Hand-over note, visit to an office-building operator

They need a wheeled service robot with two arms, a head that turns and nods towards people, and a touchscreen. It will greet and guide visitors, carry small parcels, call lifts by itself and patrol at night, because the reception desk can no longer be staffed all day. We expect to build about 20 a year.

**The building.** Dry, heated offices with hard floors and short carpet.
- The narrowest passage is 950 mm clear, and the robot must turn round in a lift car 1,100 mm wide with its arms hanging.
- At most 650 mm front to back, 1,450 mm high and 75 kg, since two people must lift it over a step.
- Ramps are 1:12. Some door sills are square and 10 mm high.
- It should reach at least 2.5 km/h and work 3 hours between charges.

**The work.**
- It presses lift buttons 900 to 1,200 mm above the floor while its body stands 350 mm from the wall.
- Each hand holds 0.5 kg and grips things up to 50 mm thick.

**The charger.** They already own wireless charging posts and will keep them. The pad is 45 mm high, has its middle 160 mm above the floor and stands 60 mm out from its post. It works across a gap of up to 20 mm and sends an infrared beacon. The robot must dock unaided.

**People.** Visitors and children will stand right beside it.
- It must stop when its foot touches someone.
- A stop button on the front must end all motion without letting the arms fall.
- Staff must be able to free a trapped person while the drives are dead.
- Moving joints must not trap fingers, and no cable may hang outside.

---

**Standing on an uneven floor**

I start at the floor, because the sill and the lift car fix the base. A round bumper ring 566 mm across stays inside the 650 mm limit and catches nothing when the robot turns. Two 150 mm drive wheels stand on a 400 mm track near the middle, with one castor ahead and one behind.

Three wheels would always bear, but they tip sooner. With the axle moved 100 mm back, and the track narrowed to 360 mm to stay in the same ring, the edge of the triangle passes about 93 mm from the centre of mass. A rigid diamond of four gives 131 mm at its worst castor position, and still about 105 mm with the lean that the rocker below allows.

Four rigid wheels lose for another reason. With the front castor on a 10 mm sill, the drive wheels, midway between the castors, would hang about 5 mm in the air. Sprung wheels cure that but must be set. So I hang both drives and the rear castor under one 12 mm aluminium rocker on two pins 92 mm behind the axle. It swings 4.2° each way between rubber stops (11 mm of travel at 150 mm), and drive wheels on a 10 mm sill use about 4° of that, or 4.15° with both castors swung inward. That leaves some 0.1 mm at the stop, less than the parts vary, but the stop's rubber yields by the few tenths that may be missing.

On a 1:12 ramp, 65.5 kg needs 65.5 × 9.81 × 0.083 = 53 N, or 2.0 N m a wheel. A 60 W motor with a 28:1 gearhead is rated at 4 N m here and gives 3 km/h. The gearhead should not carry the robot, so a milled block holds the 15 mm steel axle in two bearings. A wheel load of 135 N acts 28.5 mm outside the outer bearing, which makes 3.8 N m, or 12 MPa in the axle.

The 12.5 kg, 24 V, 25 Ah pack lies low over the axle. In its case of 5.3 litres that is 113 Wh a litre, which NiMH cells of about 200 allow. The charger's pad enters between bumper (133 mm) and hem (190 mm) and meets the black band. The coil lies 14 mm behind that face, which leaves 6 mm for poor docking. An infrared receiver on each side of the coil guides the robot back.

**Arms that reach a lift button**

The shoulder axis is 958 mm up. With the body 350 mm from the wall, a button at 1,200 mm lies 645 mm ahead and 242 mm above it, so the arm must reach 689 mm. Upper arm 210, forearm 365 and hand with stylus 208 give 783 mm.

Each arm has pitch, roll, twist and elbow. My estimate for the straight arm is 1.6 kg at 0.15 m, 1.6 kg at 0.43 m and the load at 0.73 m: 13 N m at the shoulder. The elbow sees about 6 N m.

| Axis | Needs | Rated | From |
|---|---|---|---|
| Pitch, roll | 13 N m | 16 N m | 0.15 N m motor, 1.5:1 belt, 100:1 |
| Twist | 6 N m | 7.8 N m | 0.11 N m frameless motor, 100:1 |
| Elbow | 6 N m | 7.8 N m | 0.075 N m motor, 1.5:1 belt, 100:1 |

The smaller reducer, rated at 7.8 N m, would be overloaded at the shoulder. I choose hollow strain-wave units with crossed-roller bearings, because the cables must stay inside. A planetary gearhead with a solid shaft would push them out round the joint. The four leads through a shoulder fill 36 % of a 16 mm guard tube. They are single fine-stranded cores in a braided sleeve, because each joint's twist stays in the short run along its axis, up to about 820° a metre. They are tied only on the upper shelf.

The roll block turns in a fork, with the reducer in the rear cheek and a ball bearing in the front one. The pitch reducer's own bearing carries the whole arm, and its moment rating must be confirmed with the supplier.

In the hand only the thumb moves. Two moving fingers would need a second drive or a linkage, and a fixed finger can carry the stylus without loading a gear. A single-start worm on 30 teeth locks itself. At 2.3 N m the thumb would press with 16 N at the end of its pad. 0.5 kg at a friction of 0.5 needs 5 N, so the controller limits the motor's current to 10 N, or 1.4 N m.

**A head that balances**

The head tilts on an axis within about 15 mm of its centre of mass. Some 2 kg then ask 0.3 N m of a drive rated at 2 N m. Pan works mainly against inertia and has the same rating: 0.5 N m through a 5:1 spur pair. The neck is bored to 25 mm for the head's leads. It keeps 27 mm open between head and shoulders in every nod, 2 mm of it for the spread of the formed shell; a neck 8 mm shorter would leave 19 mm, too little for a finger. Rubber-buffered pins stop pan at 93° and tilt at 30°, so nobody can wind those leads up.

**Frame inside, skin outside**

Four 30 mm aluminium profiles stand on a 6 mm steel plate and carry two shelves, a rack and the shoulder beam. A load-bearing skin would save the posts, but then it couldn't come off with the arms on. The covers therefore carry no more than themselves, the screen, the stop button, keys and a few sensors, and pushes on them.

Twenty sets a year settle the processes:
- **Body halves:** ABS, vacuum formed from 5 and 4.5 mm sheet to a mean 2.6 mm. They part in the plane of the spine and have 1.3° of draft. Injection tools nearly 900 mm high make no sense for 20 pairs.
- **Head, shoulder and hand covers:** sintered PA12, which takes bosses and undercuts without tools. Shrinkage needs loose holes, so the hatch has 6 mm pegs in 7.2 mm holes.
- **Joints:** mostly milled or turned 6061-T6. Most brackets are laser-cut and bent.

Motors, reducers, bearings, wheels, battery, computer, screen and sensors are bought.

**Stopping and letting go**

The stop button opens two relays in series. Drives and brake supply go dead, and twelve brakes close: wheels, eight arm axes, tilt and pan, which would coast without one. Four keys in the back, fed from the pack, free the wheels, one arm or the head while they are held. The bumper has 10 mm of stroke and trips within 1.4 mm. At a creep of 0.07 m/s, 30 ms of delay takes 2.1 mm and braking 1.5 mm, or 3.0 mm down a 1:12 ramp. At 0.1 m/s the ramp would ask 3 + 6.1 = 9.1 mm, more than the 8.6 mm left.

**Building and servicing**

Castors, rocker, tray, battery and bumper go on the base plate first. Posts, shelves with their boards, and the beam follow. Each arm is built outward from the shoulder, its leads threaded before a joint is closed. The front shell, head and rear shell come last. With the rear shell off, the battery lifts out over the band, and each arm motor comes off at its plug.

**Check against the brief**

| Target | Verdict |
|---|---|
| Passage 950 mm | met: 830 mm with arms hanging 9° out |
| Turn in 1,100 mm | met: circle of about 850 mm |
| Depth 650 mm | met: 570 mm, or 640 with the wider ring |
| Height 1,450 mm | met: 1,308 mm, about 1,328 in a full nod |
| Mass 75 kg | met: 65.5 kg, which leaves 9.5 for ballast and the other changes; handholds on the frame for two people aren't in the model yet |
| 20 a year | met: no hard production tools |
| 2.5 km/h, ramp 1:12 | met: 3 km/h, 2.0 of 4 N m; the other 2.0 is left for the drag of short carpet, to be tested |
| Sill 10 mm | missed from a standstill |
| 3 hours | to be tested: 600 Wh at an estimated 160 W is 3.75 h; 20 Ah would give 3.0 h, with no reserve |
| Lift buttons | met on reach, up to 440 mm from the wall, or 407 with the wider ring; the stylus meets a high button at a slant, to be tested |
| 0.5 kg a hand | met on estimated masses |
| 50 mm grip | met in the lower 50 mm of the pads; 70 mm at their ends |
| Charger | met: 14 mm gap; docking to be tested |
| Stop on touch | met only at a creep of 0.07 m/s |
| Stop button | drives go dead and the brakes close; to be tested that the shoulder brakes hold 13/150 = 0.09 N m at the motor |
| Freeing a person | keys open the brakes of wheels, arms and head; to be tested that a hand can turn a freed arm through its 100:1 reducers, and that it doesn't drop on the person; missed at the hand |
| No trapped fingers | missed at the elbow and in the grip |
| No outside cables | met: all run through hollow joints and neck, and under covers |

The sill: the front castor carries about 192 N, and a square 10 mm edge asks 192 × 20/15 = 256 N of push. The wheels give 213 N at peak, and only if they don't slip. A run-up should carry it over, which must be tested. Both castors must become 100 mm omni wheels, which ask only 192 × 30/40 = 144 N. Their mounts, and the room for them in base plate and rocker, have to be worked out. The run-up stays, because that pull at the rocker's pins, 108 mm up, takes at least 144 × 108/200 = 78 N off the tyres' 269 N, and a friction of 144/191 = 0.75 or more is too much to count on.

Touch: from full speed the robot runs on for over 200 mm, so the sensors must slow it near people. Ordinary sensors can miss a child, so a safety-rated laser scanner must do this. Where it sits, with a clear view round the foot, has to be worked out. The chest stands 4 mm ahead of the ring and has only those sensors.

Bent to 120°, the elbow guard would close to about 3 mm. A 6 mm pin in the upper arm therefore meets the forearm plate at 85°, where 25 mm stay open before the guard, the finger gap of ISO 13854; lift buttons need only some 80°. Straightening still narrows the gap inside the guard, between cable guide and tube plug, from about 29 to 12 mm. That crook must be closed too, and how has to be worked out.

The hand's worm stays locked while the drives are dead, and the release keys don't act on it. A finger gripped there can only be freed under power or with tools. The thumb's pin must draw out by hand, through a hole in the cuff that now hides it. How it locks in the palm, so that it neither works loose nor comes out in a child's hand, has to be worked out.

About 50 N at the shoulder leans the robot some 3° onto a rocker stop, and about 70 N tips it over a diagonal, onto a nylon skid. Beside children that is too little: wheels, band, coil and hem must move out with a ring of some 640 mm, which then leads the chest. A tipping sum and push tests on the ramp must settle stance and ballast.

Pitch and twist have no hard stops, and the elbow has none against bending backwards, so an arm freed by its key can wind up its leads. Buffered pins like the neck's have to be worked out. The controller keeps hanging arms off the skirt, but not a freed one, which needs a buffer there. The life of the twisting leads is to be tested. A few plugs are alike between two boards, so those leads are labelled.

**Still too easy to tip and to get caught in**

The model that follows lacks the omni wheels, the laser scanner, the wider ring with its ballast, the thumb pin that draws out, the closed crook of the elbow, the arms' missing stops and buffers, and the handholds. All of them hold up its release, since the omni wheels change the chassis too.

design.py (build123d, millimetres) builds the pieces and their assembly, and ends with product, the parts list, where each made piece names the folder of its shop programs. Part 1 of 6:

FILE: design.py
"""Wheeled service robot with two arms, a pan-tilt head and a touchscreen: 14 driven axes, 1,308 high, 65.5 kg."""
import functools
import math

from build123d import *

# ---------------------------------------------------------------- Outside: body
HEIGHT = 1308
SPINE_Y = 8  # neck, shoulders and the seam of the shells lie in this plane
SEAM = 1  # gap between covers
GLUE = 0.2  # bond line
SHELL_WALL, SHELL_DRAFT, SHELL_EDGE = 2.6, 1.3, 8
# Formed walls are drawn at their mean: the front shell from 5 mm sheet, the rear one from 4.5, the visor from 6. Ribs, frame and bezel are held in a jig on the
# outer face while they are bonded, and a methacrylate that fills 2 mm takes up where the wall is thinner
DECK_DRAFT, RUN_ON = 2.5, 10  # the forming tools run on past the seam
HEM_Z = 190
# Sections: height, half width, depth to the front, depth to the back, fullness in front
TORSO_ROWS = (
    (140, 255, 260, 250, 2.0, 2.0),
    (190, 266, 274, 256, 2.1, 2.0),
    (230, 269, 279, 254, 2.1, 2.0),
    (310, 259, 279, 232, 2.3, 2.0),
    (385, 245, 277, 210, 2.5, 2.0),
    (460, 228, 273, 186, 2.8, 2.1),
    (525, 208, 269, 164, 3.4, 2.2),
    (580, 200, 271, 154, 3.9, 2.3),
    (660, 202, 283, 150, 4.3, 2.4),
    (740, 208, 298, 150, 4.7, 2.6),
    (810, 212, 308, 150, 5.0, 2.8),
    (900, 215, 314, 150, 5.0, 3.2),
    (1090, 215, 316, 150, 5.0, 3.6))
CHEST_LEAN, CHEST_RADIUS = 36, 940
CHEST_Y, CHEST_Z = -84, 1001  # crown of the chest, level with the top corners of the panel
DECK_Z, DECK_FRONT, DECK_BACK, DECK_EDGE = 1064, -73, 92, 40
BACK_Y, BACK_Z = 190, 640  # foot of the sloping back
NECK_HOLE, SHOULDER_HOLE = 60, 52
PANEL_T = 2
PANEL_HALF, PANEL_TOP, PANEL_SIDE, PANEL_FOOT, PANEL_CORNERS = 200, 10, -308, -338, (14, 62)  # measured up the slope of the chest
SCREEN_W, SCREEN_H, SCREEN_V, SCREEN_SUNK = 211, 158, -102, 25  # 10.4 inch, 4:3
BEZEL_W, BEZEL_H = 250, 194
STOP_AT, KEYS_AT = (79, -250), (-20, -250)
STOP_HOLE, STOP_HEAD, STOP_TRAVEL = 22.3, 36, 4  # panel hole to IEC 60947-5-1
KEYS_W, KEYS_H, KEYS_RIM = 36, 26, 3
FITTING_D, FITTING_V, FITTING_W, FITTING_HOLE = 38, 36, 15, 30
HATCH_HALF, HATCH_FOOT, HATCH_TOP, HATCH_CORNER = 118, 128, 494, 26
STRIP_W, STRIP_H, STRIP_Z, STRIP_Y, STRIP_FLARE = 194, 30, 461, -238, 16
STRIP_CAMERA_X, STRIP_SENSOR_X, STRIP_EYE, STRIP_BIG_EYE = 81, 41, 9, 16
HATCH_SCREW_X, HATCH_SCREW_Z = 104, 424
BUMPER_R, BUMPER_STROKE, BUMPER_FOOT, BUMPER_SHOULDER, BUMPER_TOP, BUMPER_WALL = 283, 10, 25, 114, 133, 3
BAND_R, BAND_T, BAND_FOOT, BAND_TOP, BAND_GAP = 245, 3, 100, 205, 0.4
BUMPER_BORE_R = BAND_R + BUMPER_STROKE
SONAR_ANGLE, SONAR_Z, SONAR_D = 3, 170, 16
BEACON_ANGLE, BEACON_Z, BEACON_D, BEACON_WINDOW = 28, 149, 14, 28
DOCK_ANGLE = 20  # a receiver on each side of the charging coil
RELEASE_Z, RELEASE_PITCH, RELEASE_D, RELEASE_L = 980, 26, 16, 18  # brake release keys in the back

# ---------------------------------------------------------------- Outside: head
HEAD_Y, HEAD_WALL, VISOR_T, VISOR_LAP = 15, 3, 2.1, 5
HEAD_ROWS = (
    (1093, 36, 44, 16, 2.4, 2.0),
    (1096, 70, 74, 32, 2.8, 2.1),
    (1110, 101, 103, 47, 3.4, 2.2),
    (1137, 119, 128, 58, 4.0, 2.3),
    (1173, 129, 141, 64, 5.0, 2.3),
    (1223, 133, 145, 66, 5.6, 2.3),
    (1265, 132, 141, 64, 5.4, 2.3),
    (1286, 122, 126, 56, 4.6, 2.3),
    (1297, 85, 87, 42, 3.2, 2.2),
    (1302, 36, 36, 24, 2.2, 2.0))
VISOR_CHIN, VISOR_SIDE_Y, VISOR_BROW = 1151, -102, 1272
INSERT_TOP, INSERT_FOOT, INSERT_TOP_W, INSERT_FOOT_W = 1207, 1165, 86, 68
EAR_Y, EAR_Z, EAR_SIZE, EAR_X = -10, 1246, 38, 137
EAR_MIC = (EAR_Y + 4, EAR_Z)
CROWN_D, CROWN_PEG_Y, CROWN_PEG_D = 62, 26, 14
NECK_D, NECK_TOP_D, NECK_CONE = 55, 38, (1080, 1112)
SLOT_HALF, SLOT_FRONT, SLOT_TOP = 29, -94, 1180  # both ends of the slot stay 25 from the neck

# ---------------------------------------------------------------- Outside: the left arm (x points outward, z up the arm)
SHOULDER_X, SHOULDER_Z = 274, 958
PITCH, ROLL = 7, 9  # at rest each arm hangs a little back and out
UPPER_ARM, FOREARM = 210, 365
COVER_WALL, COVER_EDGE = 2, 6
HOOD_IN, HOOD_OUT, HOOD_TOP, HOOD_FOOT, HOOD_FRONT, HOOD_BACK, HOOD_CORNER = -56.5, -33, 100, -47, -72, 96, 42
HOOD_VENT = (4, 35, 42, 52)  # from and to in y, then in z
CHEEK_OUT, CHEEK_HALF, CHEEK_CORNER, CHEEK_EDGE = 47, 47, 24, 14
REAR_OUT, REAR_FRONT, REAR_CORNER = 52, 39.5, 64
BLOCK_W, BLOCK_HALF, BLOCK_TOP, BLOCK_FOOT, BLOCK_CORNER, BLOCK_EDGE = 64, 38, 36, -70, 12, 3
LEDGE_Z, LEDGE_GAP = 26, 2  # the hood's ledge keeps fingers out of the gap beside the rolling block
# from the elbow
ARM_HALF, ARM_TOP, ARM_IN, ARM_WAIST, ARM_OUT, ARM_STEP = 34, 132.5, -45, -30, 32, (90, 60)
BELT_COVER_OUT, BELT_COVER_HALF, BELT_COVER_TOP, BELT_COVER_EDGE = 61, 31, 128, 13
DRUM_X, DRUM_FRONT, DRUM_BACK, DRUM_R, DRUM_TOP = (-29, 30), -47, 12, 64, -8
LOOP_X, LOOP_W, LOOP_Y, LOOP_TOP, LOOP_WIRE, LOOP_LEG = 14, 19, -42, 38, 3, 12
ARM_WINDOW, ARM_WINDOW_Z, DRUM_RECESS = 6, 28, (12, 22)
GUARD_TOP, GUARD_FOOT, GUARD_NOTCH, GUARD_RIM, GUARD_EAR_X = 44, -181, -69, -52, -36
GUARD_SECTIONS = ((GUARD_FOOT, -68, 62, 44, 3.0), (GUARD_TOP, -64, 60, 44, 3.0))  # z, inner x, outer x, half depth, fullness
TUBE_D, TUBE_WALL, TUBE_TOP = 70, 1.5, -100
# from the end of the forearm tube
CUFF_SECTIONS = ((-39, -70, 45, 40, 2.3), (-20, -73, 48, 42, 2.3), (19, -80, 48, 42, 2.3))
FINGER_SECTIONS = ((-174, -4, 18, 11, 2.6), (-104, -4, 28, 17, 2.8), (-41, -1, 36, 20, 2.8))
THUMB_SECTIONS = ((-171, -23, -6, 10, 2.8), (-104, -44, -12, 15, 3.0), (-41, -68, -30, 18, 3.0))
STYLUS_X, STYLUS_D, STYLUS_END, STYLUS_SHANK, TIP_D, TIP_L = 6, 9, -203, 5, 12, 16

# ---------------------------------------------------------------- Screws and fits
PITCH_OF = {2: 0.4, 2.5: 0.45, 3: 0.5, 4: 0.7, 5: 0.8, 6: 1, 8: 1.25}
CLEAR = {2.5: 2.9, 3: 3.4, 4: 4.5, 5: 5.5, 6: 6.6, 8: 9}
PILOT = {2.9: 2.3, 4.2: 3.3}  # thread-forming screws in PA12
SLIP = 0.04  # taken off a spigot
PRESS = 0.02  # taken off the reamed hole of a dowel
INSERT_HOLE = {3: 4, 4: 5}  # heat-set inserts
LEAD = 0.5  # lead-in chamfer
BACKLASH = 0.08
BEARINGS = {"695": (5, 13, 4), "688": (8, 16, 5), "6901": (12, 24, 6), "6002": (15, 32, 9), "6703": (17, 23, 4), "6705": (25, 32, 4), "6806": (30, 42, 7), "6807": (35, 47, 7)}
PRESSED_OUTSIDE = ("688", "6807")  # a bearing is pressed by one ring only, and so keeps its play: these by the outer, the others by the inner
SEATS = {number: d - (0.02 if d > 30 else 0.01) if number in PRESSED_OUTSIDE else d + 0.01 for number, (_, d, _) in BEARINGS.items()}  # M7 to N7, or H7
JOURNALS = {number: d - 0.01 if number in PRESSED_OUTSIDE else d + 0.006 for number, (d, _, _) in BEARINGS.items()}  # g6, or k5

# ---------------------------------------------------------------- Chassis
BASE_R, BASE_Z, BASE_T = 250, 40, 6
BASE_TOP = BASE_Z + BASE_T
WHEEL_D, WHEEL_W, TRACK = 150, 36, 400
AXLE_Y, AXLE_Z, AXLE_D, AXLE_HEAD_D, KEY = SPINE_Y, WHEEL_D / 2, 15, 25, 5  # key to DIN 6885
HOUSING_X, HOUSING_L, HOUSING_W = 122, 56, 52  # wheel bearing block, from the gearhead's flange
AXLE_BEARINGS, AXLE_END, KEY_SPAN = (24, 45), 93, (64, 89)
AXLE_CLAMP = AXLE_BEARINGS[1] + BEARINGS["6002"][2]  # here the wheel bears on the outer bearing
GEARHEAD_SHAFT, GEARHEAD_KEY, GEARHEAD_KEY_SPAN, GEARHEAD_PILOT_L = 12, 4, (5, 19), 2
GEARHEAD_BOLTS, HOUSING_BOLTS, HOUSING_BOLTS_AT = 41, (26, 36), 30
CASTOR_Y, CASTOR_D, CASTOR_H, CASTOR_TRAIL, CASTOR_BOLTS, CASTOR_HOLE = 208, 50, 72, 20, 38, 98
BRIDGE_T, BRIDGE_W, BRIDGE_HALF, BRIDGE_FOOT, BRIDGE_BOLTS = 3, 56, 55, 84, (148, 36)
ROCKER_T, ROCKER_HALF, ROCKER_BACK, ROCKER_WINDOW, CASTOR_SPACER = 12, 103, 110, (46, 50, 55, 60), 30
ROCKER_Z = CASTOR_H + CASTOR_SPACER
SWING_Y, SWING_Z, SWING_PIN, SWING_PIN_L, SWING_PIN_IN, SWING_NOTCH = 100, ROCKER_Z + ROCKER_T / 2, 8, 30, 17, (64, 120)
BUSH_D, BUSH_FLANGE, PIVOT_T, PIVOT_W, PIVOT_BOLTS = 10, 1, 12, 40, 26
PIVOT_X = ROCKER_HALF + BUSH_FLANGE + 0.1
BUMP_STOP_Y, BUMP_STOP_D, BUMP_STOP_H, BUMP_STOP_STUD, PILLAR_H = -40, 20, 10, 8, 35
ROCKER_GAP = ROCKER_Z - BASE_TOP - PILLAR_H - BUMP_STOP_H  # travel of its nose, up and down
SKID_R, SKID_D, SKID_CLEAR = 238, 20, 15  # a robot that is pushed over a corner lands on a skid before its bumper meets the floor
SHEET = 2
TRAY_Z = ROCKER_Z + ROCKER_T + BUMP_STOP_H + ROCKER_GAP + SHEET
TRAY_HALF_X, TRAY_HALF_Y, TRAY_FOOT, TRAY_LIP, TRAY_BOLTS, STRAP_W, STRAP_BOLTS = 97, 114, 136, 18, (150, 256), 40, (20, 200)
BATTERY, TERMINAL_AT, FOAM_T, FOAM_SQUEEZED = (190, 170, 165), (62, 60), 6, 4
BUFFER_IN, BUFFER_W, BUFFER_BOLTS = 214, 84, (228, 28)
BUFFER_R = BUMPER_R + 1 - BUMPER_WALL - BUMPER_STROKE  # the ring meets these plates at the end of its stroke
BOBBIN_R, BOBBIN_D, BOBBIN_H, BOBBIN_SIDE = 259, 15, 25, 28
SWITCH_SIZE, SWITCH_BOLTS, SWITCH_AT, SWITCH_SET = (16, 28, 10.3), (10.3, 22.2), (259.5, -8), 1.5  # V3 microswitch, set in slots to trip after 1 of travel
SWITCH_LEAF = ((7.2, 12), (18.1, -33))  # root and tip of its spring leaf, which lies flat at the end of the stroke
DIAGONALS = (45, 135, 225, 315)
BRACKET_T, BRACKET_W, BRACKET_FOOT, BRACKET_TOP, BRACKET_BOLTS, BRACKET_HOLES = 4, 20, 44, 204, (-20, -36), (112, 196)
BRACKET_R = BAND_R - BAND_T - 0.2
COIL_X, COIL_Y, COIL_SIZE, COIL_FLANGE = 100, 187, (140, 54, 44), 3
COIL_Z = (BUMPER_TOP + HEM_Z) / 2  # the charger's pad enters between bumper and hem, and lies on the band 14 from the coil

# ---------------------------------------------------------------- Frame and electronics
POST, POST_X, POST_Y, POST_TOP = 30, 153, 50, 1000  # 30 x 30 profile, slot 8
SLOT_MOUTH, SLOT_LIP, SLOT_W, SLOT_D = 8.2, 2.2, 16.4, 9
BEAM_T = 8
BEAM_TOP = POST_TOP + BEAM_T
SHELF_Z = (420, 600)  # with the rear shell off, the battery lifts over the band and comes out under the lower shelf
SHELF_FRONT, SHELF_BACK, SHELF_FLANGE, SHELF_BOLT_Z, SHELF_NOSE = -170, 105, 28, 17, 18
SHELF_HALF = POST_X - POST / 2
RIB_X, HATCH_LEG_X, LAP_SPAN, SCREW_ACCESS = 110, 124, (630, 860), 9
BEAM_HALF = POST_Y + POST / 2
TOP_LUG_W, TOP_LUG_H, TOP_LUG_IN, TOP_BAR = 30, 26, 12, 9
LOOM_AT, BUSHING_BORE, LOOM_HOLE, CLINCH_HOLE = (110, 66), 30, 34, 5.4
TIE_REACH, TIE_SADDLE, TIE_Z = 45, 20, 820
ARM_TIE_AT, ARM_LOOM_D, ARM_LOOM_BEND = (80, 88), 14, 60  # an arm's loom hangs free, in two wide bends, from the pitch axis to its tie post on the upper shelf
STANDOFF_D, STANDOFF_H, BOARD_T = 4.2, 6, 1.6
BOARDS = {"servo": (116, 60), "power": (180, 110), "sensor": (120, 60), "vision": (120, 80)}
BOARD_INSET, BOARD_HOLE, BOARD_CORNER = 4, 3.2, 2
SHELF_BOARDS = ({"power": (0, -20), "sensor": (0, -118), "servo": (0, 68)}, {"vision": (0, 6)})
RACK_Y, RACK_FOOT, RACK_TOP, RACK_BOLTS, RACK_COLUMNS, RACK_ROWS = SPINE_Y + POST_Y + POST / 2, 665, 895, (685, 855), (60, -60), (705, 780, 855)
SOCKETS = {  # upright keyed sockets, from the middle of each board
    "servo": {"bus in": (-37, -21), "bus out": (37, -21), "a": (-22, 23), "b": (22, 23)},
    "power": {"battery": (66, 41), "charger": (54, 18), "wheels": (-54, 48), "left arm": (-36, 48), "right arm": (-18, 48), "computer": (56, -34), "vision": (-14, -43), "sensors": (-29, -46),
              "left fan": (43, -46), "right fan": (32, -46), "stop": (-56, -2), "keys": (-56, -12), "release": (-73, 48)},
    "sensor": {"bus": (0, 24), "speaker": (28, 24), "microphone": (-28, 24), "beacon": (0, -24), **{f"bumper {k}": p for k, p in enumerate(((54, 9), (-54, 9), (-54, -9), (54, -9)))},
               **{f"{kind} {k}": (s * x, -24) for kind, x in (("sonar", 13), ("proximity", 26), ("dock", 40)) for k, s in enumerate((-1, 1))}},
    "vision": {"power": (52, -8), **{f"computer {k}": p for k, p in enumerate(((0, 17), (40, 17), (-42, -18)))}, **{f"camera {k}": (13 * x, 33) for k, x in enumerate((-2.5, -1.5, -0.5, 0.5, 1.5, 2.5))},
               **{f"head {k}": (x, -34) for k, x in enumerate((16, 27, 38))}, **{f"strip {k}": (x, -34) for k, x in enumerate((-34, -20))}}}
FAN, FAN_T, FAN_BOLTS, FAN_AT = 60, 15, 50, (100, -108)
PC_SIZE, PC_Y, PC_BOLTS = (170, 120, 55), -100, (184, 90)
SPEAKER_SIZE, SPEAKER_Y, SPEAKER_BOLTS, SPEAKER_D = (80, 30, 64), 84, 50, 50
VENT_W, VENT_H, VENT_PITCH = 180, 6, 14
VENT_ROWS = ((232, 7), (880, 6))  # inlet under the fans, outlet over the rack: lowest slot, count
LCD_SIZE, LCD_BOLTS = (243, 185, 14), (232, 172)
CAMERA_SIZE, CAMERA_T, CAMERA_BOLTS, LENS_D = 26, 6, 20, 14  # holder for an M12 x 0.5 lens
MIC_D, MIC_H = 9.7, 5

# ---------------------------------------------------------------- Neck and head mechanism
GEAR_TEETH, PINION_TEETH, GEAR_W, GEAR_BORE, GEAR_BOLTS, GEAR_GAP, DOWEL = 90, 18, 8, 38, 46, 4, 4
GEAR_CENTRES = (GEAR_TEETH + PINION_TEETH) / 2
PINION_HUB_D, PINION_L, PINION_SET = 14, 16, 12.5
HEAD_MOTOR_D, HEAD_MOTOR_L, HEAD_MOTOR_BOLTS, HEAD_MOTOR_PILOT, HEAD_MOTOR_SHAFT, HEAD_BRAKE_L = 26, 70, 19, 13, 6, 16
PAN_D, PAN_L, PAN_FLANGE, PAN_BOLTS = 56, 52, 76, 66
PAN_RANGE, PAN_OVERRUN = 90, 3  # the stops lie past the controller's range
PAN_STOP_ANGLE, PAN_STOP_Z, PAN_STOP_R, PAN_STOP_PIN, PAN_STOP_L, PAN_STOP_IN, PAN_BUFFER_D = 120, 1035, 52, 6, 40, 10, 10
NECK_BORE, NECK_FOOT, NECK_TOP, NECK_BOLTS, NECK_NUT_H = 25, 944, 1132, 32, 8
# The head tilts close to its centre of mass. Chin and nape lie within NAPE_R of that axis, so that the gap over the shoulders stays at 27 or more in every nod
TILT_Y, TILT_Z, TILT_RANGE, NAPE_R = -30, 1194, 30, 100
TILT_MOTOR_LEAN, TILT_STOP_R, TILT_STOP_PIN, TILT_STOP_L, TILT_BUFFER_D = 24, 36, 5, 28, 9
YOKE_FOOT, YOKE_BASE, YOKE_IN, YOKE_OUT, YOKE_HALF, YOKE_BORE = -64, 10, 22, 30, 22, 22
SIDE_T, SIDE_R, SIDE_H, SIDE_FRONT, SIDE_BACK = 8, 28, 24, 48, 72
SIDE_X = YOKE_OUT + GEAR_GAP + GEAR_W
BAR_T, BAR_HALF, BAR_WAIST, BAR_TOP, BAR_Y = 4, 108, 1178, 1252, TILT_Y - SIDE_FRONT
CAMERA_XS, CAMERA_Z = (-90, -60, -30, 30, 60, 90), 1232
CHIN_BOLTS = ((-84, 1140), (-58, 1128), (58, 1128), (84, 1140))

# ---------------------------------------------------------------- Arm mechanism
# Strain-wave units, 100:1: case diameter, length and grip of its screws, pilot, case bolt circle, flange diameter, overall length, flange bolts (circle, count, size, first angle),
# depth of their threads, where the input shaft's far bearing lies in the flange; the near input bearing and its flange, the bores of input shaft and output flange,
# the guard tube for the loom (outside, bore), the pulleys' teeth and the large one's hub
LARGE = dict(d=64, case=32, grip=29, pilot=46, bolts=56, flange=40, length=38, out=(29, 4, 5, 45), thread=12, far=20,
             ring="6705", rim=(34, 1), bore=19, hollow=17, liner=(18, 16), teeth=(36, 24), hub=32)
SMALL = dict(d=55, case=24, grip=19, pilot=40, bolts=48, flange=32, length=27, out=(22, 6, 3, 30), thread=10, far=12,
             ring="6703", rim=(24.5, 0.8), bore=14, hollow=12, liner=(13, 11), teeth=(30, 20), hub=24)
INPUT_L, INPUT_FLAT, LOOM_BORE, LOOM_LANE = 21, 6, LARGE["hollow"], 4.2
TWIST_SHAFT, _, INPUT_RING_W = BEARINGS[SMALL["ring"]]
LINER_L, ELBOW_LINER_L, LINER_SEAT, LINER_STOP = 64, 46.5, 12, 3
LARGE_SOCKET, SMALL_SOCKET, GRIP_SOCKET = (16, 8, 12), (14, 6, 9), (6, 8)  # with their plugs: 12 ways of 6 A at 2.5 pitch, 12 of 3 A at 2, and 9 of 1 A in a round shell
# A 3 mm pin passes these holes in both links of an arm joint only at its zero, with the arm hanging straight.
# For the twist, two pins stand in the open top of the upper arm, and both lie against the shoulder block's inner side
ZERO_HOLE, ZERO_DEPTH, PITCH_ZERO, TWIST_ZERO, ELBOW_ZERO = 3 + PRESS, 6, (28, 22), (-BLOCK_W / 2 - 1.5, 26), (14, -24)
PLATE_T, PLATE_GRIP = 6, 2.8
BELT_PITCH, BELT_W, PULLEY_L, PULLEY_GAP = 3, 6, 14, 0.5  # HTD 3M
SHOULDER_CENTRES, ELBOW_CENTRES = 58.2, 85.4  # belts of 207 and 246
BELT_SLACK, BELT_TAKE_UP = 3, 1  # travel of a motor in its slots
MOTOR_BOLTS, MOTOR_PILOT, MOTOR_SHAFT = 34, 12, 5
PITCH_X = POST_X + POST / 2 + PLATE_T
END_PLATE_FOOT, END_PLATE_BOLTS = 86, (-25, 55)
HUB_X, HUB_HALF, HUB_BOSS_D, HUB_FRONT, HUB_WEB = (-54, -44), 26, 46, -42, 3
HUB_BOLTS, HUB_DOWELS, FRONT_BOLTS = (-11, 0, 11), (-20, 20), (-17, 17)
HUB_BOLT_X = sum(HUB_X) / 2
ROLL_Y, RECESS = 74, 2
COVER_BOLTS, LID_FLOOR = ((37, -33), (36, 36), (-24, 78)), (44, -41)
FRONT_T, FRONT_HALF, CAP_BOLTS = 10, 22, (-30, 0)
CAVITY_D, CAVITY_FLOOR, CABLE_SLOT, CABLE_SLOT_FLOOR, LID_D, LID_T, LID_BOLTS = 44, 30, 14, -16, 58, 3, 51
SOCKET_HOLE, SOCKET_SUNK, SOCKET_EARS, SOCKET_BOLTS, SOCKET_TAIL = 17, 4, (31, 7, 3), 24, 0.5  # the twist drive's socket sits in the cavity's floor, on the roll axis
TWIST_LEAD_BEND = 22
ROLL_FLOAT = 0.8  # under the far bearing, whose outer ring slides in its seat
TWIST_Z, TWIST_D, TWIST_FLANGE, TWIST_WALL, TWIST_L = -52, 42, 3, 4.5, 21  # the twist drive's lengths count up from its reducer's input face
STATOR_D, STATOR_BORE, STATOR_SPAN, ROTOR_D = 38, 25, (3, 15), 24.4
BRAKE_L, BRAKE_BOLTS, BRAKE_GRIP, ENCODER_L, DISC_D, DISC_L, DISC_GAP = 11, 32, 16, 7.5, 24, 3.5, 0.4
BRAKE_END = TWIST_L + BRAKE_L
DISC_END, TWIST_END = BRAKE_END + 0.5 + DISC_L, BRAKE_END + ENCODER_L
ARM_POCKET, ARM_ROOF, ARM_FLOORS, ARM_BOLTS, ARM_ACCESS = 26, 123, (-15.5, -26, -41), (29.5, 42, 122), 30
ARM_DOWELS, BELT_COVER_BOLTS, DRUM_BOLT_X, DRUM_BOLT_ANGLES = ((52, -30), (52, 30)), (56, 118), -20, (40, 90)
# The hand's lead leaves the upper arm through the elbow plate, crosses the pulley on a saddle and runs along the elbow's axis to the forearm: a bend only twists it
HAND_WAY, HAND_HOLE, SADDLE_Z, SADDLE_BOLT, SADDLE_BED, SADDLE_W, EAR_HOLE_AT = 7, 10, 35, 46, 17, 12, (9, -69)
EAR_PLATE_X, EAR_PLATE_HALF, EAR_SPIGOT = (-38, -32), 24, 14
ELBOW_MAX, ELBOW_PIN, ELBOW_PIN_L, ELBOW_PIN_AT = 85, 6, 18, 18  # a pin in the upper arm meets the forearm plate's edge, and keeps 25 open before the elbow guard
PLUG_D, PLUG_TOP, PLUG_BORE, PLUG_L, PLUG_BOLTS, PLUG_LUG, PLUG_RIM = 76, -76, 44, 14, (22, 12), -16, 3
TUBE_BORE, TUBE_BOLT_ANGLES, TUBE_BOLT_IN, SLEEVE_TOP, GUARD_RIB, GUARD_RIB_X = 67.4, (0, 120, 240), 7, -160, 4, -41
WORM_D, WORM_L, WORM_X, WORM_TEETH, WORM_WHEEL_W, WORM_SHAFT = 14, 18, -16, 30, 10, 4  # module 1, one start
WORM_LEAD = math.degrees(math.atan(1 / WORM_D))
THUMB_X, THUMB_Z, THUMB_PIN, THUMB_OPEN = WORM_X - (WORM_D + WORM_TEETH) / 2 - 0.1, -20, 6, 27
LEVER_T, LEVER_W, LEVER_KNEE, LEVER_TIP, LEVER_PINS = 4, 12, (-10, -19), (6, -68), 16
PALM_FLANGE, PALM_HALF, PALM_GAP, PALM_FOOT, PALM_X = 3, 15.5, 18.6, -37, (-49, 29)
GRIP_MOTOR_BOLTS, GRIP_PILOT, CUFF_BOLT_Y, BLADE = 30, 17, 29, (8, 22, -100, 8)
FINGER_BOLTS, FINGER_PLAY = ((0, -30), (22, -30)), 0.2  # both screws stand near the free edge of the palm's cheeks, which they draw onto the finger's core
TOE_TOP, TOE_FOOT, FINGER_SOLID = -32, -40, -150
GRIP_TAPE_W, GRIP_TAPE_T, GRIP_TAPE_SPAN = 14, 0.8, (-166, -76)


# ---------------------------------------------------------------- Features that many pieces share
CUT, KEEP = Mode.SUBTRACT, Mode.INTERSECT
XY, YZ, XZ = Plane.XY, Plane.YZ, Plane.XZ  # their normals are +z, +x and -y
FAR = 700


def sin(angle):
    return math.sin(math.radians(angle))


def cos(angle):
    return math.cos(math.radians(angle))


def tan(angle):
    return math.tan(math.radians(angle))


def around(d, count, start=0, at=(0, 0)):
    """Points on a bolt circle."""
    return [(at[0] + d / 2 * cos(start + 360 * k / count), at[1] + d / 2 * sin(start + 360 * k / count)) for k in range(count)]


def corners(w, h, at=(0, 0)):
    return [(at[0] + a * w / 2, at[1] + b * h / 2) for a, b in ((-1, -1), (1, -1), (1, 1), (-1, 1))]


def outline(*points):
    """A closed sketch through (x, y) or (x, y, corner radius)."""
    with BuildSketch() as sketch:
        Polygon(*[p[:2] for p in points], align=None)
        for p in points:
            if len(p) > 2 and p[2]:
                fillet(sketch.vertices().sort_by_distance((*p[:2], 0))[0], p[2])
    return sketch.sketch


def pad(x0, x1, y0, y1, r=0):
    return outline((x0, y0, r), (x1, y0, r), (x1, y1, r), (x0, y1, r))


def plate(w, h, r=0, at=(0, 0)):
    return pad(at[0] - w / 2, at[0] + w / 2, at[1] - h / 2, at[1] + h / 2, r)


def discs(d, *points):
    with BuildSketch() as sketch:
        with Locations(*(points or [(0, 0)])):
            Circle(d / 2)
    return sketch.sketch


def slot(a, b, d):
    with BuildSketch() as sketch:
        SlotCenterPoint(((a[0] + b[0]) / 2, (a[1] + b[1]) / 2), b, d)
    return sketch.sketch


def prism(plane, sketch, start, end, mode=Mode.ADD):
    """Extrudes the sketch from start to end along the plane's normal."""
    return extrude(plane.offset(start) * sketch, end - start, dir=plane.z_dir, mode=mode)


def holes(plane, points, d, start=-2 * FAR, end=2 * FAR):
    prism(plane, discs(d, *points), start, end, CUT)


def turned(*points, plane=XY, mode=Mode.ADD):
    """Revolves the profile (radius, height[, corner radius]) about the plane's normal."""
    section = Plane(plane.origin, x_dir=plane.x_dir, z_dir=-plane.y_dir)
    return revolve(section * outline(*points), Axis(plane.origin, plane.z_dir), mode=mode)


def rod(plane, d, start, end, *points):
    prism(plane, discs(d, *points), start, end)


def tapped(plane, points, m, face, depth):
    """Blind threads from the face; a negative depth runs against the plane's normal."""
    holes(plane, points, m, face, face + depth)
    holes(plane, points, m - PITCH_OF[m], face, face + depth + math.copysign(3 * PITCH_OF[m], depth))


def seat(plane, d, face, floor, at=(0, 0)):
    """A bore that fits, with a lead-in at its face."""
    lead = math.copysign(LEAD, floor - face)
    turned((0, face), (d / 2 + LEAD, face), (d / 2, face + lead), (d / 2, floor), (0, floor), plane=plane.shift_origin(plane.from_local_coords(at)), mode=CUT)


def sunk(plane, points, m, face, way):
    """Clearance holes with a countersink to ISO 10642 in the face; way leads into the piece."""
    for x, y in points:
        r, bore = 1.12 * m + 0.05, CLEAR[m] / 2
        turned((0, face), (r, face), (bore, face + way * (r - bore)), (bore, face + way * 30), (0, face + way * 30), plane=plane.shift_origin(plane.from_local_coords((x, y))), mode=CUT)


def radial(angle, z=0):
    """A plane whose normal points away from the z axis."""
    return Plane((0, 0, z), x_dir=(0, 0, 1), z_dir=(cos(angle), sin(angle), 0))


def strip(path, t):
    """Section of a sheet of thickness t that is bent at right angles along the path of its middle; the inner radius is t."""
    ways = [(Vector(*b) - Vector(*a)).normalized() for a, b in zip(path, path[1:])]
    sides = []
    for side in (1, -1):
        row = []
        for k, p in enumerate(path):
            near = ways[max(k - 1, 0):k + 1]
            shift = sum((Vector(-w.Y, w.X) for w in near), Vector()) * side * t / 2
            turn = near[0].cross(near[-1]).Z * side
            row.append((p[0] + shift.X, p[1] + shift.Y, 0 if len(near) == 1 else t if turn > 0 else 2 * t))
        sides.append(row)
    return outline(*sides[0], *sides[1][::-1])


def involute(teeth, helix=0):
    """Outline of a module 1 gear, 20 degrees, with a tooth on +x."""
    pitch = teeth / 2 / cos(helix)
    base, tip, root = pitch * cos(20), pitch + 1, pitch - 1.25
    unrolled = lambda r: math.degrees(math.sqrt(max(r / base, 1) ** 2 - 1) - math.acos(min(base / r, 1)))
    half = lambda r: 90 / teeth - math.degrees(BACKLASH / 2 / pitch) + unrolled(pitch) - unrolled(r)
    at = lambda r, a: (r * cos(a), r * sin(a))
    start = max(base, root)
    with BuildSketch() as sketch:
        with BuildLine():
            for k in range(teeth):
                mid, ahead = 360 * k / teeth, 360 * (k + 1) / teeth
                for side in (-1, 1):
                    ThreePointArc(*[at(r, mid + side * half(r)) for r in (start, (start + tip) / 2, tip)])
                    if start > root:
                        Line(at(root, mid + side * half(start)), at(start, mid + side * half(start)))
                Line(at(tip, mid - half(tip)), at(tip, mid + half(tip)))
                Line(at(root, mid + half(start)), at(root, ahead - half(start)))
        make_face()
    return sketch.sketch


def other_hand(piece):
    with BuildPart() as part:
        add(piece)
        mirror(about=XZ, mode=Mode.REPLACE)
    return part.part


# ---------------------------------------------------------------- Sculpted bodies that the covers are cut from
def between(rows, count):
    """Sections at even steps, on curves that pass through the given ones and never overshoot them."""
    steps = [math.dist(a[:3], b[:3]) for a, b in zip(rows, rows[1:])]
    rates = [[(v - u) / h for u, v in zip(a, b)] for a, b, h in zip(rows, rows[1:], steps)]
    slopes = [rates[0], *([2 * p * q / (p + q) if p * q > 0 else 0 for p, q in zip(a, b)] for a, b in zip(rates, rates[1:])), rates[-1]]
    out = []
    for i in range(count):
        s, k = i * sum(steps) / (count - 1), 0
        while k < len(steps) - 1 and s > steps[k]:
            s, k = s - steps[k], k + 1
        t, h = s / steps[k], steps[k]
        out.append([(1 + 2 * t) * (1 - t) ** 2 * a + t * (1 - t) ** 2 * h * p + t * t * (3 - 2 * t) * b + t * t * (t - 1) * h * q
                    for a, b, p, q in zip(rows[k], rows[k + 1], slopes[k], slopes[k + 1])])
    return out


def superellipse(angle, n):
    r = (abs(cos(angle)) ** n + abs(sin(angle)) ** n) ** (-1 / n)
    return r * cos(angle), r * sin(angle)


@functools.cache
def sculpted(rows, seam_y, way, wall, count, spans, crown_draft=0):
    """The front (way -1) or the back (+1) of a body, lofted through level sections that lean in from the seam by the draft and run on a little past it.
    With a wall, the room inside it."""
    (depth, full), lean = (2, 4) if way < 0 else (3, 5), tan(SHELL_DRAFT)
    grid = [[Vector(-way * c * (row[1] - lean * row[depth] * s), seam_y + way * s * row[depth], row[0])
             for c, s in (superellipse(180 * k / spans, row[full]) for k in range(spans + 1))] for row in between(rows, count)]
    sections = []
    for i, points in enumerate(grid):
        below, above = grid[max(i - 1, 0)], grid[min(i + 1, count - 1)]
        along = [Vector(0, way, 0), *(b - a for a, b in zip(points, points[2:])), Vector(0, -way, 0)]
        inside = [p - (b - a).cross(t).normalized() * wall for p, a, b, t in zip(points, below, above, along)]
        if i in (0, count - 1):
            inside = [Vector(p.X, p.Y, inside[0].Z) for p in inside]
        step = abs(points[1].Y - seam_y)
        ends = [p + Vector(math.copysign(lean, p.X), -way, 0) * step for p in (inside[0], inside[-1])]
        fall = tan(crown_draft) * i / (count - 1) * way
        inside = [p - Vector(0, 0, fall * (p.Y - seam_y)) for p in (ends[0], *inside, ends[1])]
        sections.append(Wire([Edge.make_spline(inside, parameters=list(range(spans + 3))), Edge.make_line(inside[-1], inside[0])]))
    return Solid.make_loft(sections)


def oval_loft(sections, wall=0):
    """A limb's cover, lofted through ovals (z, inner x, outer x, half depth, fullness)."""
    wires = []
    for z, x0, x1, half, n in sections:
        points = [((x0 + x1) / 2 + c * ((x1 - x0) / 2 - wall), s * (half - wall), z) for c, s in (superellipse(15 * k, n) for k in range(24))]
        wires.append(Wire([Edge.make_spline(points, periodic=True, parameters=list(range(25)))]))
    return Solid.make_loft(wires)


CHEST = Plane((0, CHEST_Y, CHEST_Z), x_dir=(1, 0, 0), z_dir=(0, -cos(CHEST_LEAN), sin(CHEST_LEAN)))


def column(way, wall=0):
    return sculpted(TORSO_ROWS, SPINE_Y, way, wall, 20, 24)


def torso_profile(x, way, wall):
    """Chest and deck, or deck and back, as seen from the side at this distance from the middle."""
    fall, past = x * x / (2 * CHEST_RADIUS), SPINE_Y - way * (RUN_ON + wall)
    crown, front = CHEST_Y + fall / cos(CHEST_LEAN), DECK_FRONT + fall / 2
    chin = crown - (CHEST_Z - BACK_Z) * tan(CHEST_LEAN)
    top = lambda y: (y, DECK_Z - way * (y - SPINE_Y) * tan(DECK_DRAFT))
    with BuildSketch() as sketch:
        if way < 0:
            add(outline((chin, 100), (chin, BACK_Z), (front, CHEST_Z + (front - crown) / tan(CHEST_LEAN), 10), (*top(front + 4), DECK_EDGE), top(past), (past, 100)))
        else:
            add(outline((past, 100), top(past), (*top(DECK_BACK), 50), (BACK_Y, BACK_Z), (400, BACK_Z), (400, 100)))
        if wall:
            offset(amount=-wall, kind=Kind.INTERSECTION)
    return (YZ.offset(x) * sketch.sketch).face().outer_wire()


@functools.cache
def torso(way, wall=0):
    """The front or the back of the waisted body, with its sloping chest and shoulder deck; with a wall, the room inside it."""
    body = (column(way, wall) & Solid.make_loft([torso_profile(x, way, wall) for x in (-290, 0, 290)])).solid()
    edges = [e for e in body.faces().sort_by(SortBy.AREA)[-1].edges() if e.bounding_box().min.Z > BACK_Z]
    return body.fillet(SHELL_EDGE - wall, edges)


@functools.cache
def head(way, wall=0):
    """The front or the back of the head; with a wall, the room inside it. Its nape slopes up"""
    down = Vector(0, sin(TILT_RANGE), -cos(TILT_RANGE))
    nape = Plane(Vector(0, TILT_Y, TILT_Z) + down * (NAPE_R - wall), z_dir=down)
    return sculpted(HEAD_ROWS, HEAD_Y, way, wall, 22, 20, 1.5).split(nape, Keep.BOTTOM).solid()


def chest_skin(start, end):
    """Keeps what lies between these heights over the curved chest."""
    across = Plane(CHEST.from_local_coords((0, 0, -CHEST_RADIUS)), x_dir=(1, 0, 0), z_dir=CHEST.y_dir)
    with BuildSketch() as ring:
        Circle(CHEST_RADIUS + end)
        Circle(CHEST_RADIUS + start, mode=CUT)
    prism(Plane(across.origin, x_dir=-CHEST.z_dir, z_dir=across.z_dir), ring.sketch, -FAR, FAR, KEEP)


def hatch_outline(more=0):
    top, corner = HATCH_TOP + more, HATCH_CORNER + more
    return outline((-HATCH_FOOT - more, HEM_Z - 20), (HATCH_FOOT + more, HEM_Z - 20), (HATCH_HALF + more, top, corner), (-HATCH_HALF - more, top, corner))


def panel_outline():
    with BuildSketch() as sketch:
        with BuildLine():
            top = ThreePointArc((-PANEL_HALF, 0), (0, PANEL_TOP), (PANEL_HALF, 0))
            foot = ThreePointArc((-PANEL_HALF, PANEL_SIDE), (0, PANEL_FOOT), (PANEL_HALF, PANEL_SIDE))
            Line(top @ 0, foot @ 0)
            Line(top @ 1, foot @ 1)
        make_face()
        fillet(sketch.vertices().group_by(Axis.Y)[-1], PANEL_CORNERS[0])
        fillet(sketch.vertices().group_by(Axis.Y)[0], PANEL_CORNERS[1])
    return sketch.sketch


def visor_side():
    """Where the visor shows, as seen from the side."""
    return outline((-200, VISOR_CHIN), (VISOR_SIDE_Y - 12, VISOR_CHIN, 18), (VISOR_SIDE_Y, VISOR_CHIN + 24, 40), (VISOR_SIDE_Y + 16, VISOR_BROW - 2, 30),
                   (HEAD_Y + 40, VISOR_BROW + 6), (HEAD_Y + 40, HEIGHT + 30), (-200, HEIGHT + 30))


def insert_outline(more=0):
    top, foot = INSERT_TOP + more, INSERT_FOOT - more
    return outline((-INSERT_FOOT_W / 2 - more, foot, 9), (INSERT_FOOT_W / 2 + more, foot, 9), (INSERT_TOP_W / 2 + more, top, 4), (-INSERT_TOP_W / 2 - more, top, 4))


def bumper_profile(wall):
    r = BUMPER_R - wall
    return ((0, 0), (r + 2, 0), (r - 1, BUMPER_SHOULDER - wall / 2, 16 - wall), (BUMPER_BORE_R + 4 - wall / 3, BUMPER_TOP - wall, 10 - wall), (0, BUMPER_TOP - wall))


# ================================================================ Chassis
def turn(point, angle):
    return point[0] * cos(angle) - point[1] * sin(angle), point[0] * sin(angle) + point[1] * cos(angle)


POSTS = corners(2 * POST_X, 2 * POST_Y, (0, SPINE_Y))
WHEEL_BOLTS = [p for s in (1, -1) for p in corners(*HOUSING_BOLTS, (s * (HOUSING_X + HOUSING_BOLTS_AT), AXLE_Y))]
BRIDGE_POINTS, REAR_CASTOR_POINTS = corners(*BRIDGE_BOLTS, (0, -CASTOR_Y)), corners(CASTOR_BOLTS, CASTOR_BOLTS, (0, CASTOR_Y))
PIVOT_POINTS = corners(2 * PIVOT_X + PIVOT_T, PIVOT_BOLTS, (0, SWING_Y))
SKIDS = [turn((SKID_R, 0), a) for a in DIAGONALS]
BOBBINS = [turn((BOBBIN_R, BOBBIN_SIDE), a) for a in DIAGONALS]
BUFFER_POINTS = [turn((BUFFER_BOLTS[0], s * BUFFER_BOLTS[1]), a) for a in DIAGONALS for s in (-1, 1)]
SWITCH_HOLES = corners(*SWITCH_BOLTS)[::2]
BRACKET_POINTS = [turn((BRACKET_R + b, 0), a) for a in DIAGONALS for b in BRACKET_BOLTS] + [(s * COIL_X, COIL_Y + b) for s in (1, -1) for b in BRACKET_BOLTS]

def make_base_plate():
    """Wheels and castors stand in open notches, so that each comes off sideways."""
    with BuildPart() as part:
        with BuildSketch(XY.offset(BASE_Z)) as sketch:
            Circle(BASE_R)
            for s in (-1, 1):
                for start, half in ((TRACK / 2 - WHEEL_W / 2 - 3.5, WHEEL_D / 2 + 3), (HOUSING_X - 10, HOUSING_W / 2 + 5)):
                    add(pad(*sorted((s * start, s * FAR)), AXLE_Y - half, AXLE_Y + half, 4), mode=CUT)
                add(slot((0, s * CASTOR_Y), (0, s * FAR), CASTOR_HOLE), mode=CUT)
            fillet([v for v in sketch.vertices() if abs(Vector(v.X, v.Y).length - BASE_R) < 0.01], 5)
        extrude(amount=BASE_T)
        holes(XY, POSTS, CLEAR[8])
        holes(XY, PIVOT_POINTS, CLEAR[6])
        holes(XY, BRIDGE_POINTS + BUFFER_POINTS + SKIDS + corners(*TRAY_BOLTS) + [(0, BUMP_STOP_Y)], 5)
        holes(XY, BRACKET_POINTS, 4)
    return part.part


def make_wheel_block():
    """Hangs under the rocker. The axle lies along z, from the gearhead's flange; +x is up. One bore takes both bearings and the gearhead's pilot."""
    top, half = ROCKER_Z - AXLE_Z, HOUSING_W / 2
    with BuildPart() as part:
        with BuildSketch():
            add(outline((-half, -half, 3), (top, -half), (top, half), (-half, half, 3)))
            Circle(BEARINGS["6002"][1] / 2 - 2, mode=CUT)
        extrude(amount=HOUSING_L)
        seat(XY, SEATS["6002"], 0, AXLE_CLAMP)
        tapped(XY, corners(GEARHEAD_BOLTS, GEARHEAD_BOLTS), 4, 0, 8)
        tapped(YZ, corners(HOUSING_BOLTS[1], HOUSING_BOLTS[0], (0, HOUSING_BOLTS_AT)), 6, top, -12)
    return part.part


def make_bearing_sleeve():
    """Lies between the gearhead's pilot and the inner bearing, and takes the wheel's inward thrust."""
    with BuildPart() as part:
        with BuildSketch():
            Circle(BEARINGS["6002"][1] / 2 - 0.1)
            Circle(BEARINGS["6002"][1] / 2 - 2, mode=CUT)
        extrude(amount=AXLE_BEARINGS[0] - GEARHEAD_PILOT_L - 0.2)
    return part.part


def make_axle():
    journal, r, head, shoulder = JOURNALS["6002"] / 2, (AXLE_D - SLIP) / 2, AXLE_HEAD_D / 2, AXLE_BEARINGS[0]
    with BuildPart() as part:
        turned((0, 4), (head - LEAD, 4), (head, 4 + LEAD), (head, shoulder - 2), (10, shoulder - 1), (10, shoulder), (journal, shoulder), (journal, AXLE_CLAMP - 1), (r, AXLE_CLAMP - LEAD),
               (r, AXLE_END - LEAD), (r - LEAD, AXLE_END), (0, AXLE_END))
        holes(XY, [(0, 0)], GEARHEAD_SHAFT, 0, 20)
        prism(YZ, slot((0, 0), (0, GEARHEAD_KEY_SPAN[1] + LEAD - GEARHEAD_KEY / 2), GEARHEAD_KEY), 0, FAR, CUT)
        tapped(XY, [(0, 0)], 6, AXLE_END, -13)
        prism(YZ, slot((0, KEY_SPAN[0] + KEY / 2), (0, KEY_SPAN[1] - KEY / 2), KEY), AXLE_D / 2 - 3, AXLE_D, CUT)
    return part.part


def make_axle_spacer():
    with BuildPart() as part:
        with BuildSketch():
            Circle(10)
            Circle(7.6, mode=CUT)
        extrude(amount=AXLE_BEARINGS[1] - AXLE_BEARINGS[0] - 9)
    return part.part


def make_castor_bridge():
    low, high = BASE_TOP + BRIDGE_T / 2, CASTOR_H + BRIDGE_T / 2
    with BuildPart() as part:
        with BuildSketch(XZ):
            add(strip(((-BRIDGE_FOOT, low), (-BRIDGE_HALF, low), (-BRIDGE_HALF, high), (BRIDGE_HALF, high), (BRIDGE_HALF, low), (BRIDGE_FOOT, low)), BRIDGE_T))
        extrude(amount=BRIDGE_W / 2, both=True)
        holes(XY, corners(*BRIDGE_BOLTS) + corners(CASTOR_BOLTS, CASTOR_BOLTS), CLEAR[5])
    return part.part


def make_rocker():
    """Carries both wheel drives ahead of its pins and the rear castor behind them; its nose plays between two buffers."""
    front, back, ear = AXLE_Y - HOUSING_W / 2, AXLE_Y + HOUSING_W / 2, HOUSING_X + HOUSING_L
    nose, tail = BUMP_STOP_D / 2 + 4, BRIDGE_W / 2
    half = ((nose, BUMP_STOP_Y - nose, 6), (nose, front, 6), (ear, front, 3), (ear, back, 3), (ROCKER_HALF, back, 10), (ROCKER_HALF, ROCKER_BACK, 2), (tail, ROCKER_BACK, 6), (tail, CASTOR_Y + tail, 3))
    w, h, x, y = ROCKER_WINDOW
    with BuildPart() as part:
        with BuildSketch(XY.offset(ROCKER_Z)):
            add(outline(*half, *[(-u, v, r) for u, v, r in half[::-1]]))
            with Locations((-x, y), (x, y)):
                RectangleRounded(w, h, 10, mode=CUT)
        extrude(amount=ROCKER_T)
        holes(XY, WHEEL_BOLTS, CLEAR[6])
        holes(XY, REAR_CASTOR_POINTS + [(0, BUMP_STOP_Y)], 5)
        for s in (-1, 1):
            pin = Plane((s * ROCKER_HALF, SWING_Y, SWING_Z), z_dir=(-s, 0, 0))
            seat(pin, SWING_PIN - PRESS, 0, SWING_PIN_IN + 1)
            turned((0, SWING_PIN_IN + 1), (3, SWING_PIN_IN + 1), (0, SWING_PIN_IN + 2.8), plane=pin, mode=CUT)  # the drill's point
    return part.part


def make_pivot_block():
    """Carries a bush of the rocker; z points outward from its inner face, +x is up."""
    foot = BASE_TOP - SWING_Z
    with BuildPart() as part:
        with BuildSketch():
            add(outline((foot, -PIVOT_W / 2), (BUSH_D + 1, -PIVOT_W / 2, 10), (BUSH_D + 1, PIVOT_W / 2, 10), (foot, PIVOT_W / 2)))
        extrude(amount=PIVOT_T)
        seat(XY, BUSH_D, 0, PIVOT_T)
        tapped(YZ, [(s * PIVOT_BOLTS / 2, PIVOT_T / 2) for s in (-1, 1)], 6, foot, 17)
    return part.part


def make_battery_tray():
    low, high, side = BASE_TOP + SHEET / 2, TRAY_Z - SHEET / 2, TRAY_HALF_X + SHEET
    with BuildPart() as part:
        with BuildSketch(YZ):
            add(strip(((-TRAY_FOOT, low), (-TRAY_HALF_Y, low), (-TRAY_HALF_Y, high), (TRAY_HALF_Y, high), (TRAY_HALF_Y, low), (TRAY_FOOT, low)), SHEET))
        extrude(amount=TRAY_HALF_X - 2 * SHEET, both=True)
        with BuildSketch(XZ):
            add(strip(((-side, high + TRAY_LIP), (-side, high), (side, high), (side, high + TRAY_LIP)), SHEET))
        extrude(amount=BATTERY[1] / 2 - 10, both=True)
        prism(XZ, pad(-SWING_NOTCH[0] / 2, SWING_NOTCH[0] / 2, 0, SWING_NOTCH[1], 4), -FAR, 0, CUT)  # the rocker's tail passes here
        holes(XY, corners(*TRAY_BOLTS), CLEAR[5])
        holes(XY, corners(*STRAP_BOLTS), CLINCH_HOLE)
    return part.part


STRAP_FOOT, STRAP_SIDE, STRAP_LOW = STRAP_BOLTS[1] / 2 + 8, BATTERY[1] / 2 + SHEET / 2 + 1.5, TRAY_Z + SHEET / 2
STRAP_PATH = [(s * y, STRAP_LOW + z) for s in (-1, 1) for y, z in ((STRAP_FOOT, 0), (STRAP_SIDE, 0), (STRAP_SIDE, BATTERY[2] + FOAM_SQUEEZED))[::-s]]


def make_battery_strap():
    with BuildPart() as part:
        with BuildSketch(YZ):
            add(strip(STRAP_PATH, SHEET))
        extrude(amount=STRAP_W / 2, both=True)
        holes(XY, corners(*STRAP_BOLTS), CLEAR[4])
    return part.part


def make_upright():
    """Carries the band or the charging coil on its face at x = 0."""
    with BuildPart() as part:
        with BuildSketch(XZ):
            add(strip(((-BRACKET_FOOT, BASE_TOP + BRACKET_T / 2), (-BRACKET_T / 2, BASE_TOP + BRACKET_T / 2), (-BRACKET_T / 2, BRACKET_TOP)), BRACKET_T))
        extrude(amount=BRACKET_W / 2, both=True)
        holes(XY, [(x, 0) for x in BRACKET_BOLTS], CLEAR[4])
        holes(YZ, [(0, z) for z in BRACKET_HOLES], 4)
    return part.part


BAND_HOLES = [*((a, z, CLEAR[4]) for a in DIAGONALS for z in BRACKET_HOLES), *((270 + s * SONAR_ANGLE, SONAR_Z, SONAR_D + GLUE) for s in (-1, 1)),
              (270 + BEACON_ANGLE, BEACON_Z, BEACON_D + GLUE), *((90 + s * DOCK_ANGLE, COIL_Z, BEACON_D + GLUE) for s in (1, -1))]  # angle, height, diameter


def make_band():
    with BuildPart() as part:
        with BuildSketch(YZ):
            add(pad(BAND_R - BAND_T, BAND_R, BAND_FOOT, BAND_TOP))
        revolve(axis=Axis.Z)
        prism(XY, outline((0, 0), (FAR * tan(BAND_GAP / 2), FAR), (-FAR * tan(BAND_GAP / 2), FAR)), 0, FAR, CUT)  # seam at the back
        for angle, z, d in BAND_HOLES:
            holes(radial(angle, z), [(0, 0)], d, BAND_R / 2, FAR)
    return part.part


def make_bumper():
    with BuildPart() as part:
        turned(*bumper_profile(0))
        turned(*bumper_profile(BUMPER_WALL), mode=CUT)
        prism(XY, discs(FAR), BUMPER_FOOT, FAR, KEEP)
        holes(XY, [(0, 0)], 2 * BUMPER_BORE_R, BUMPER_SHOULDER, FAR)
    return part.part


def make_bumper_lug():
    """Bonded inside the ring; stands on a rubber mount."""
    foot = BASE_Z + BOBBIN_H
    with BuildPart() as part:
        prism(XY, pad(BOBBIN_R - 9, FAR, BOBBIN_SIDE - 10, BOBBIN_SIDE + 10, 3), foot, foot + 14)
        prism(XY, pad(BUMPER_R - 12, FAR, BOBBIN_SIDE - 24, BOBBIN_SIDE + 24), foot, foot + 30)
        turned(*bumper_profile(BUMPER_WALL + GLUE), mode=KEEP)
        holes(XY, [(BOBBIN_R, BOBBIN_SIDE)], INSERT_HOLE[4], foot, foot + 12)
    return part.part


def make_bumper_bracket():
    """Carries a mount and a switch under the base plate; the ring comes off downward with all four."""
    with BuildPart() as part:
        with BuildSketch(XY.offset(BASE_Z)) as sketch:
            add(pad(BUFFER_IN, FAR, -BUFFER_W / 2, BUFFER_W / 2))
            Circle(BUFFER_R, mode=KEEP)
            fillet(sketch.vertices().filter_by(lambda v: abs(v.Y) > 1), 6)
            for x, y in corners(*SWITCH_BOLTS, SWITCH_AT)[::2]:
                add(slot((x - SWITCH_SET, y), (x + SWITCH_SET, y), CLEAR[3]), mode=CUT)
        extrude(amount=-BRIDGE_T)
        holes(XY, [(BUFFER_BOLTS[0], s * BUFFER_BOLTS[1]) for s in (-1, 1)] + [(SKID_R, 0)], CLEAR[5])
        holes(XY, [(BOBBIN_R, BOBBIN_SIDE)], CLEAR[4])
        holes(XY, [(BRACKET_R + BRACKET_BOLTS[0], 0)], CLEAR[5])  # clears the tip of an upright's screw
    return part.part


# ================================================================ Frame
def post_section():
    half = POST / 2
    groove = ((half + 1, SLOT_MOUTH / 2), (half - SLOT_LIP, SLOT_MOUTH / 2), (half - SLOT_LIP, SLOT_W / 2), (half - 5, SLOT_W / 2), (half - SLOT_D, 4))
    with BuildSketch() as sketch:
        RectangleRounded(POST, POST, 2)
        with PolarLocations(0, 4):
            add(outline(*groove, *[(x, -y) for x, y in groove[::-1]]), mode=CUT)
        Circle((8 - PITCH_OF[8]) / 2, mode=CUT)
    return sketch.sketch


def make_post():
    with BuildPart() as part:
        prism(XY, post_section(), BASE_TOP, POST_TOP)
        holes(XY, [(0, 0)], 8, BASE_TOP, BASE_TOP + 20)
        holes(XY, [(0, 0)], 8, POST_TOP - 20, POST_TOP)
    return part.part


def board_holes(kind, at=(0, 0)):
    w, h = BOARDS[kind]
    middle = [(at[0], at[1] + s * (h / 2 - BOARD_INSET)) for s in (-1, 1)] if kind == "power" else []
    return corners(w - 2 * BOARD_INSET, h - 2 * BOARD_INSET, at) + middle


def shelf_posts(level):
    return [p for kind, at in SHELF_BOARDS[level].items() for p in board_holes(kind, at)]


LOOM_POINTS = [(s * LOOM_AT[0], LOOM_AT[1]) for s in (-1, 1)]
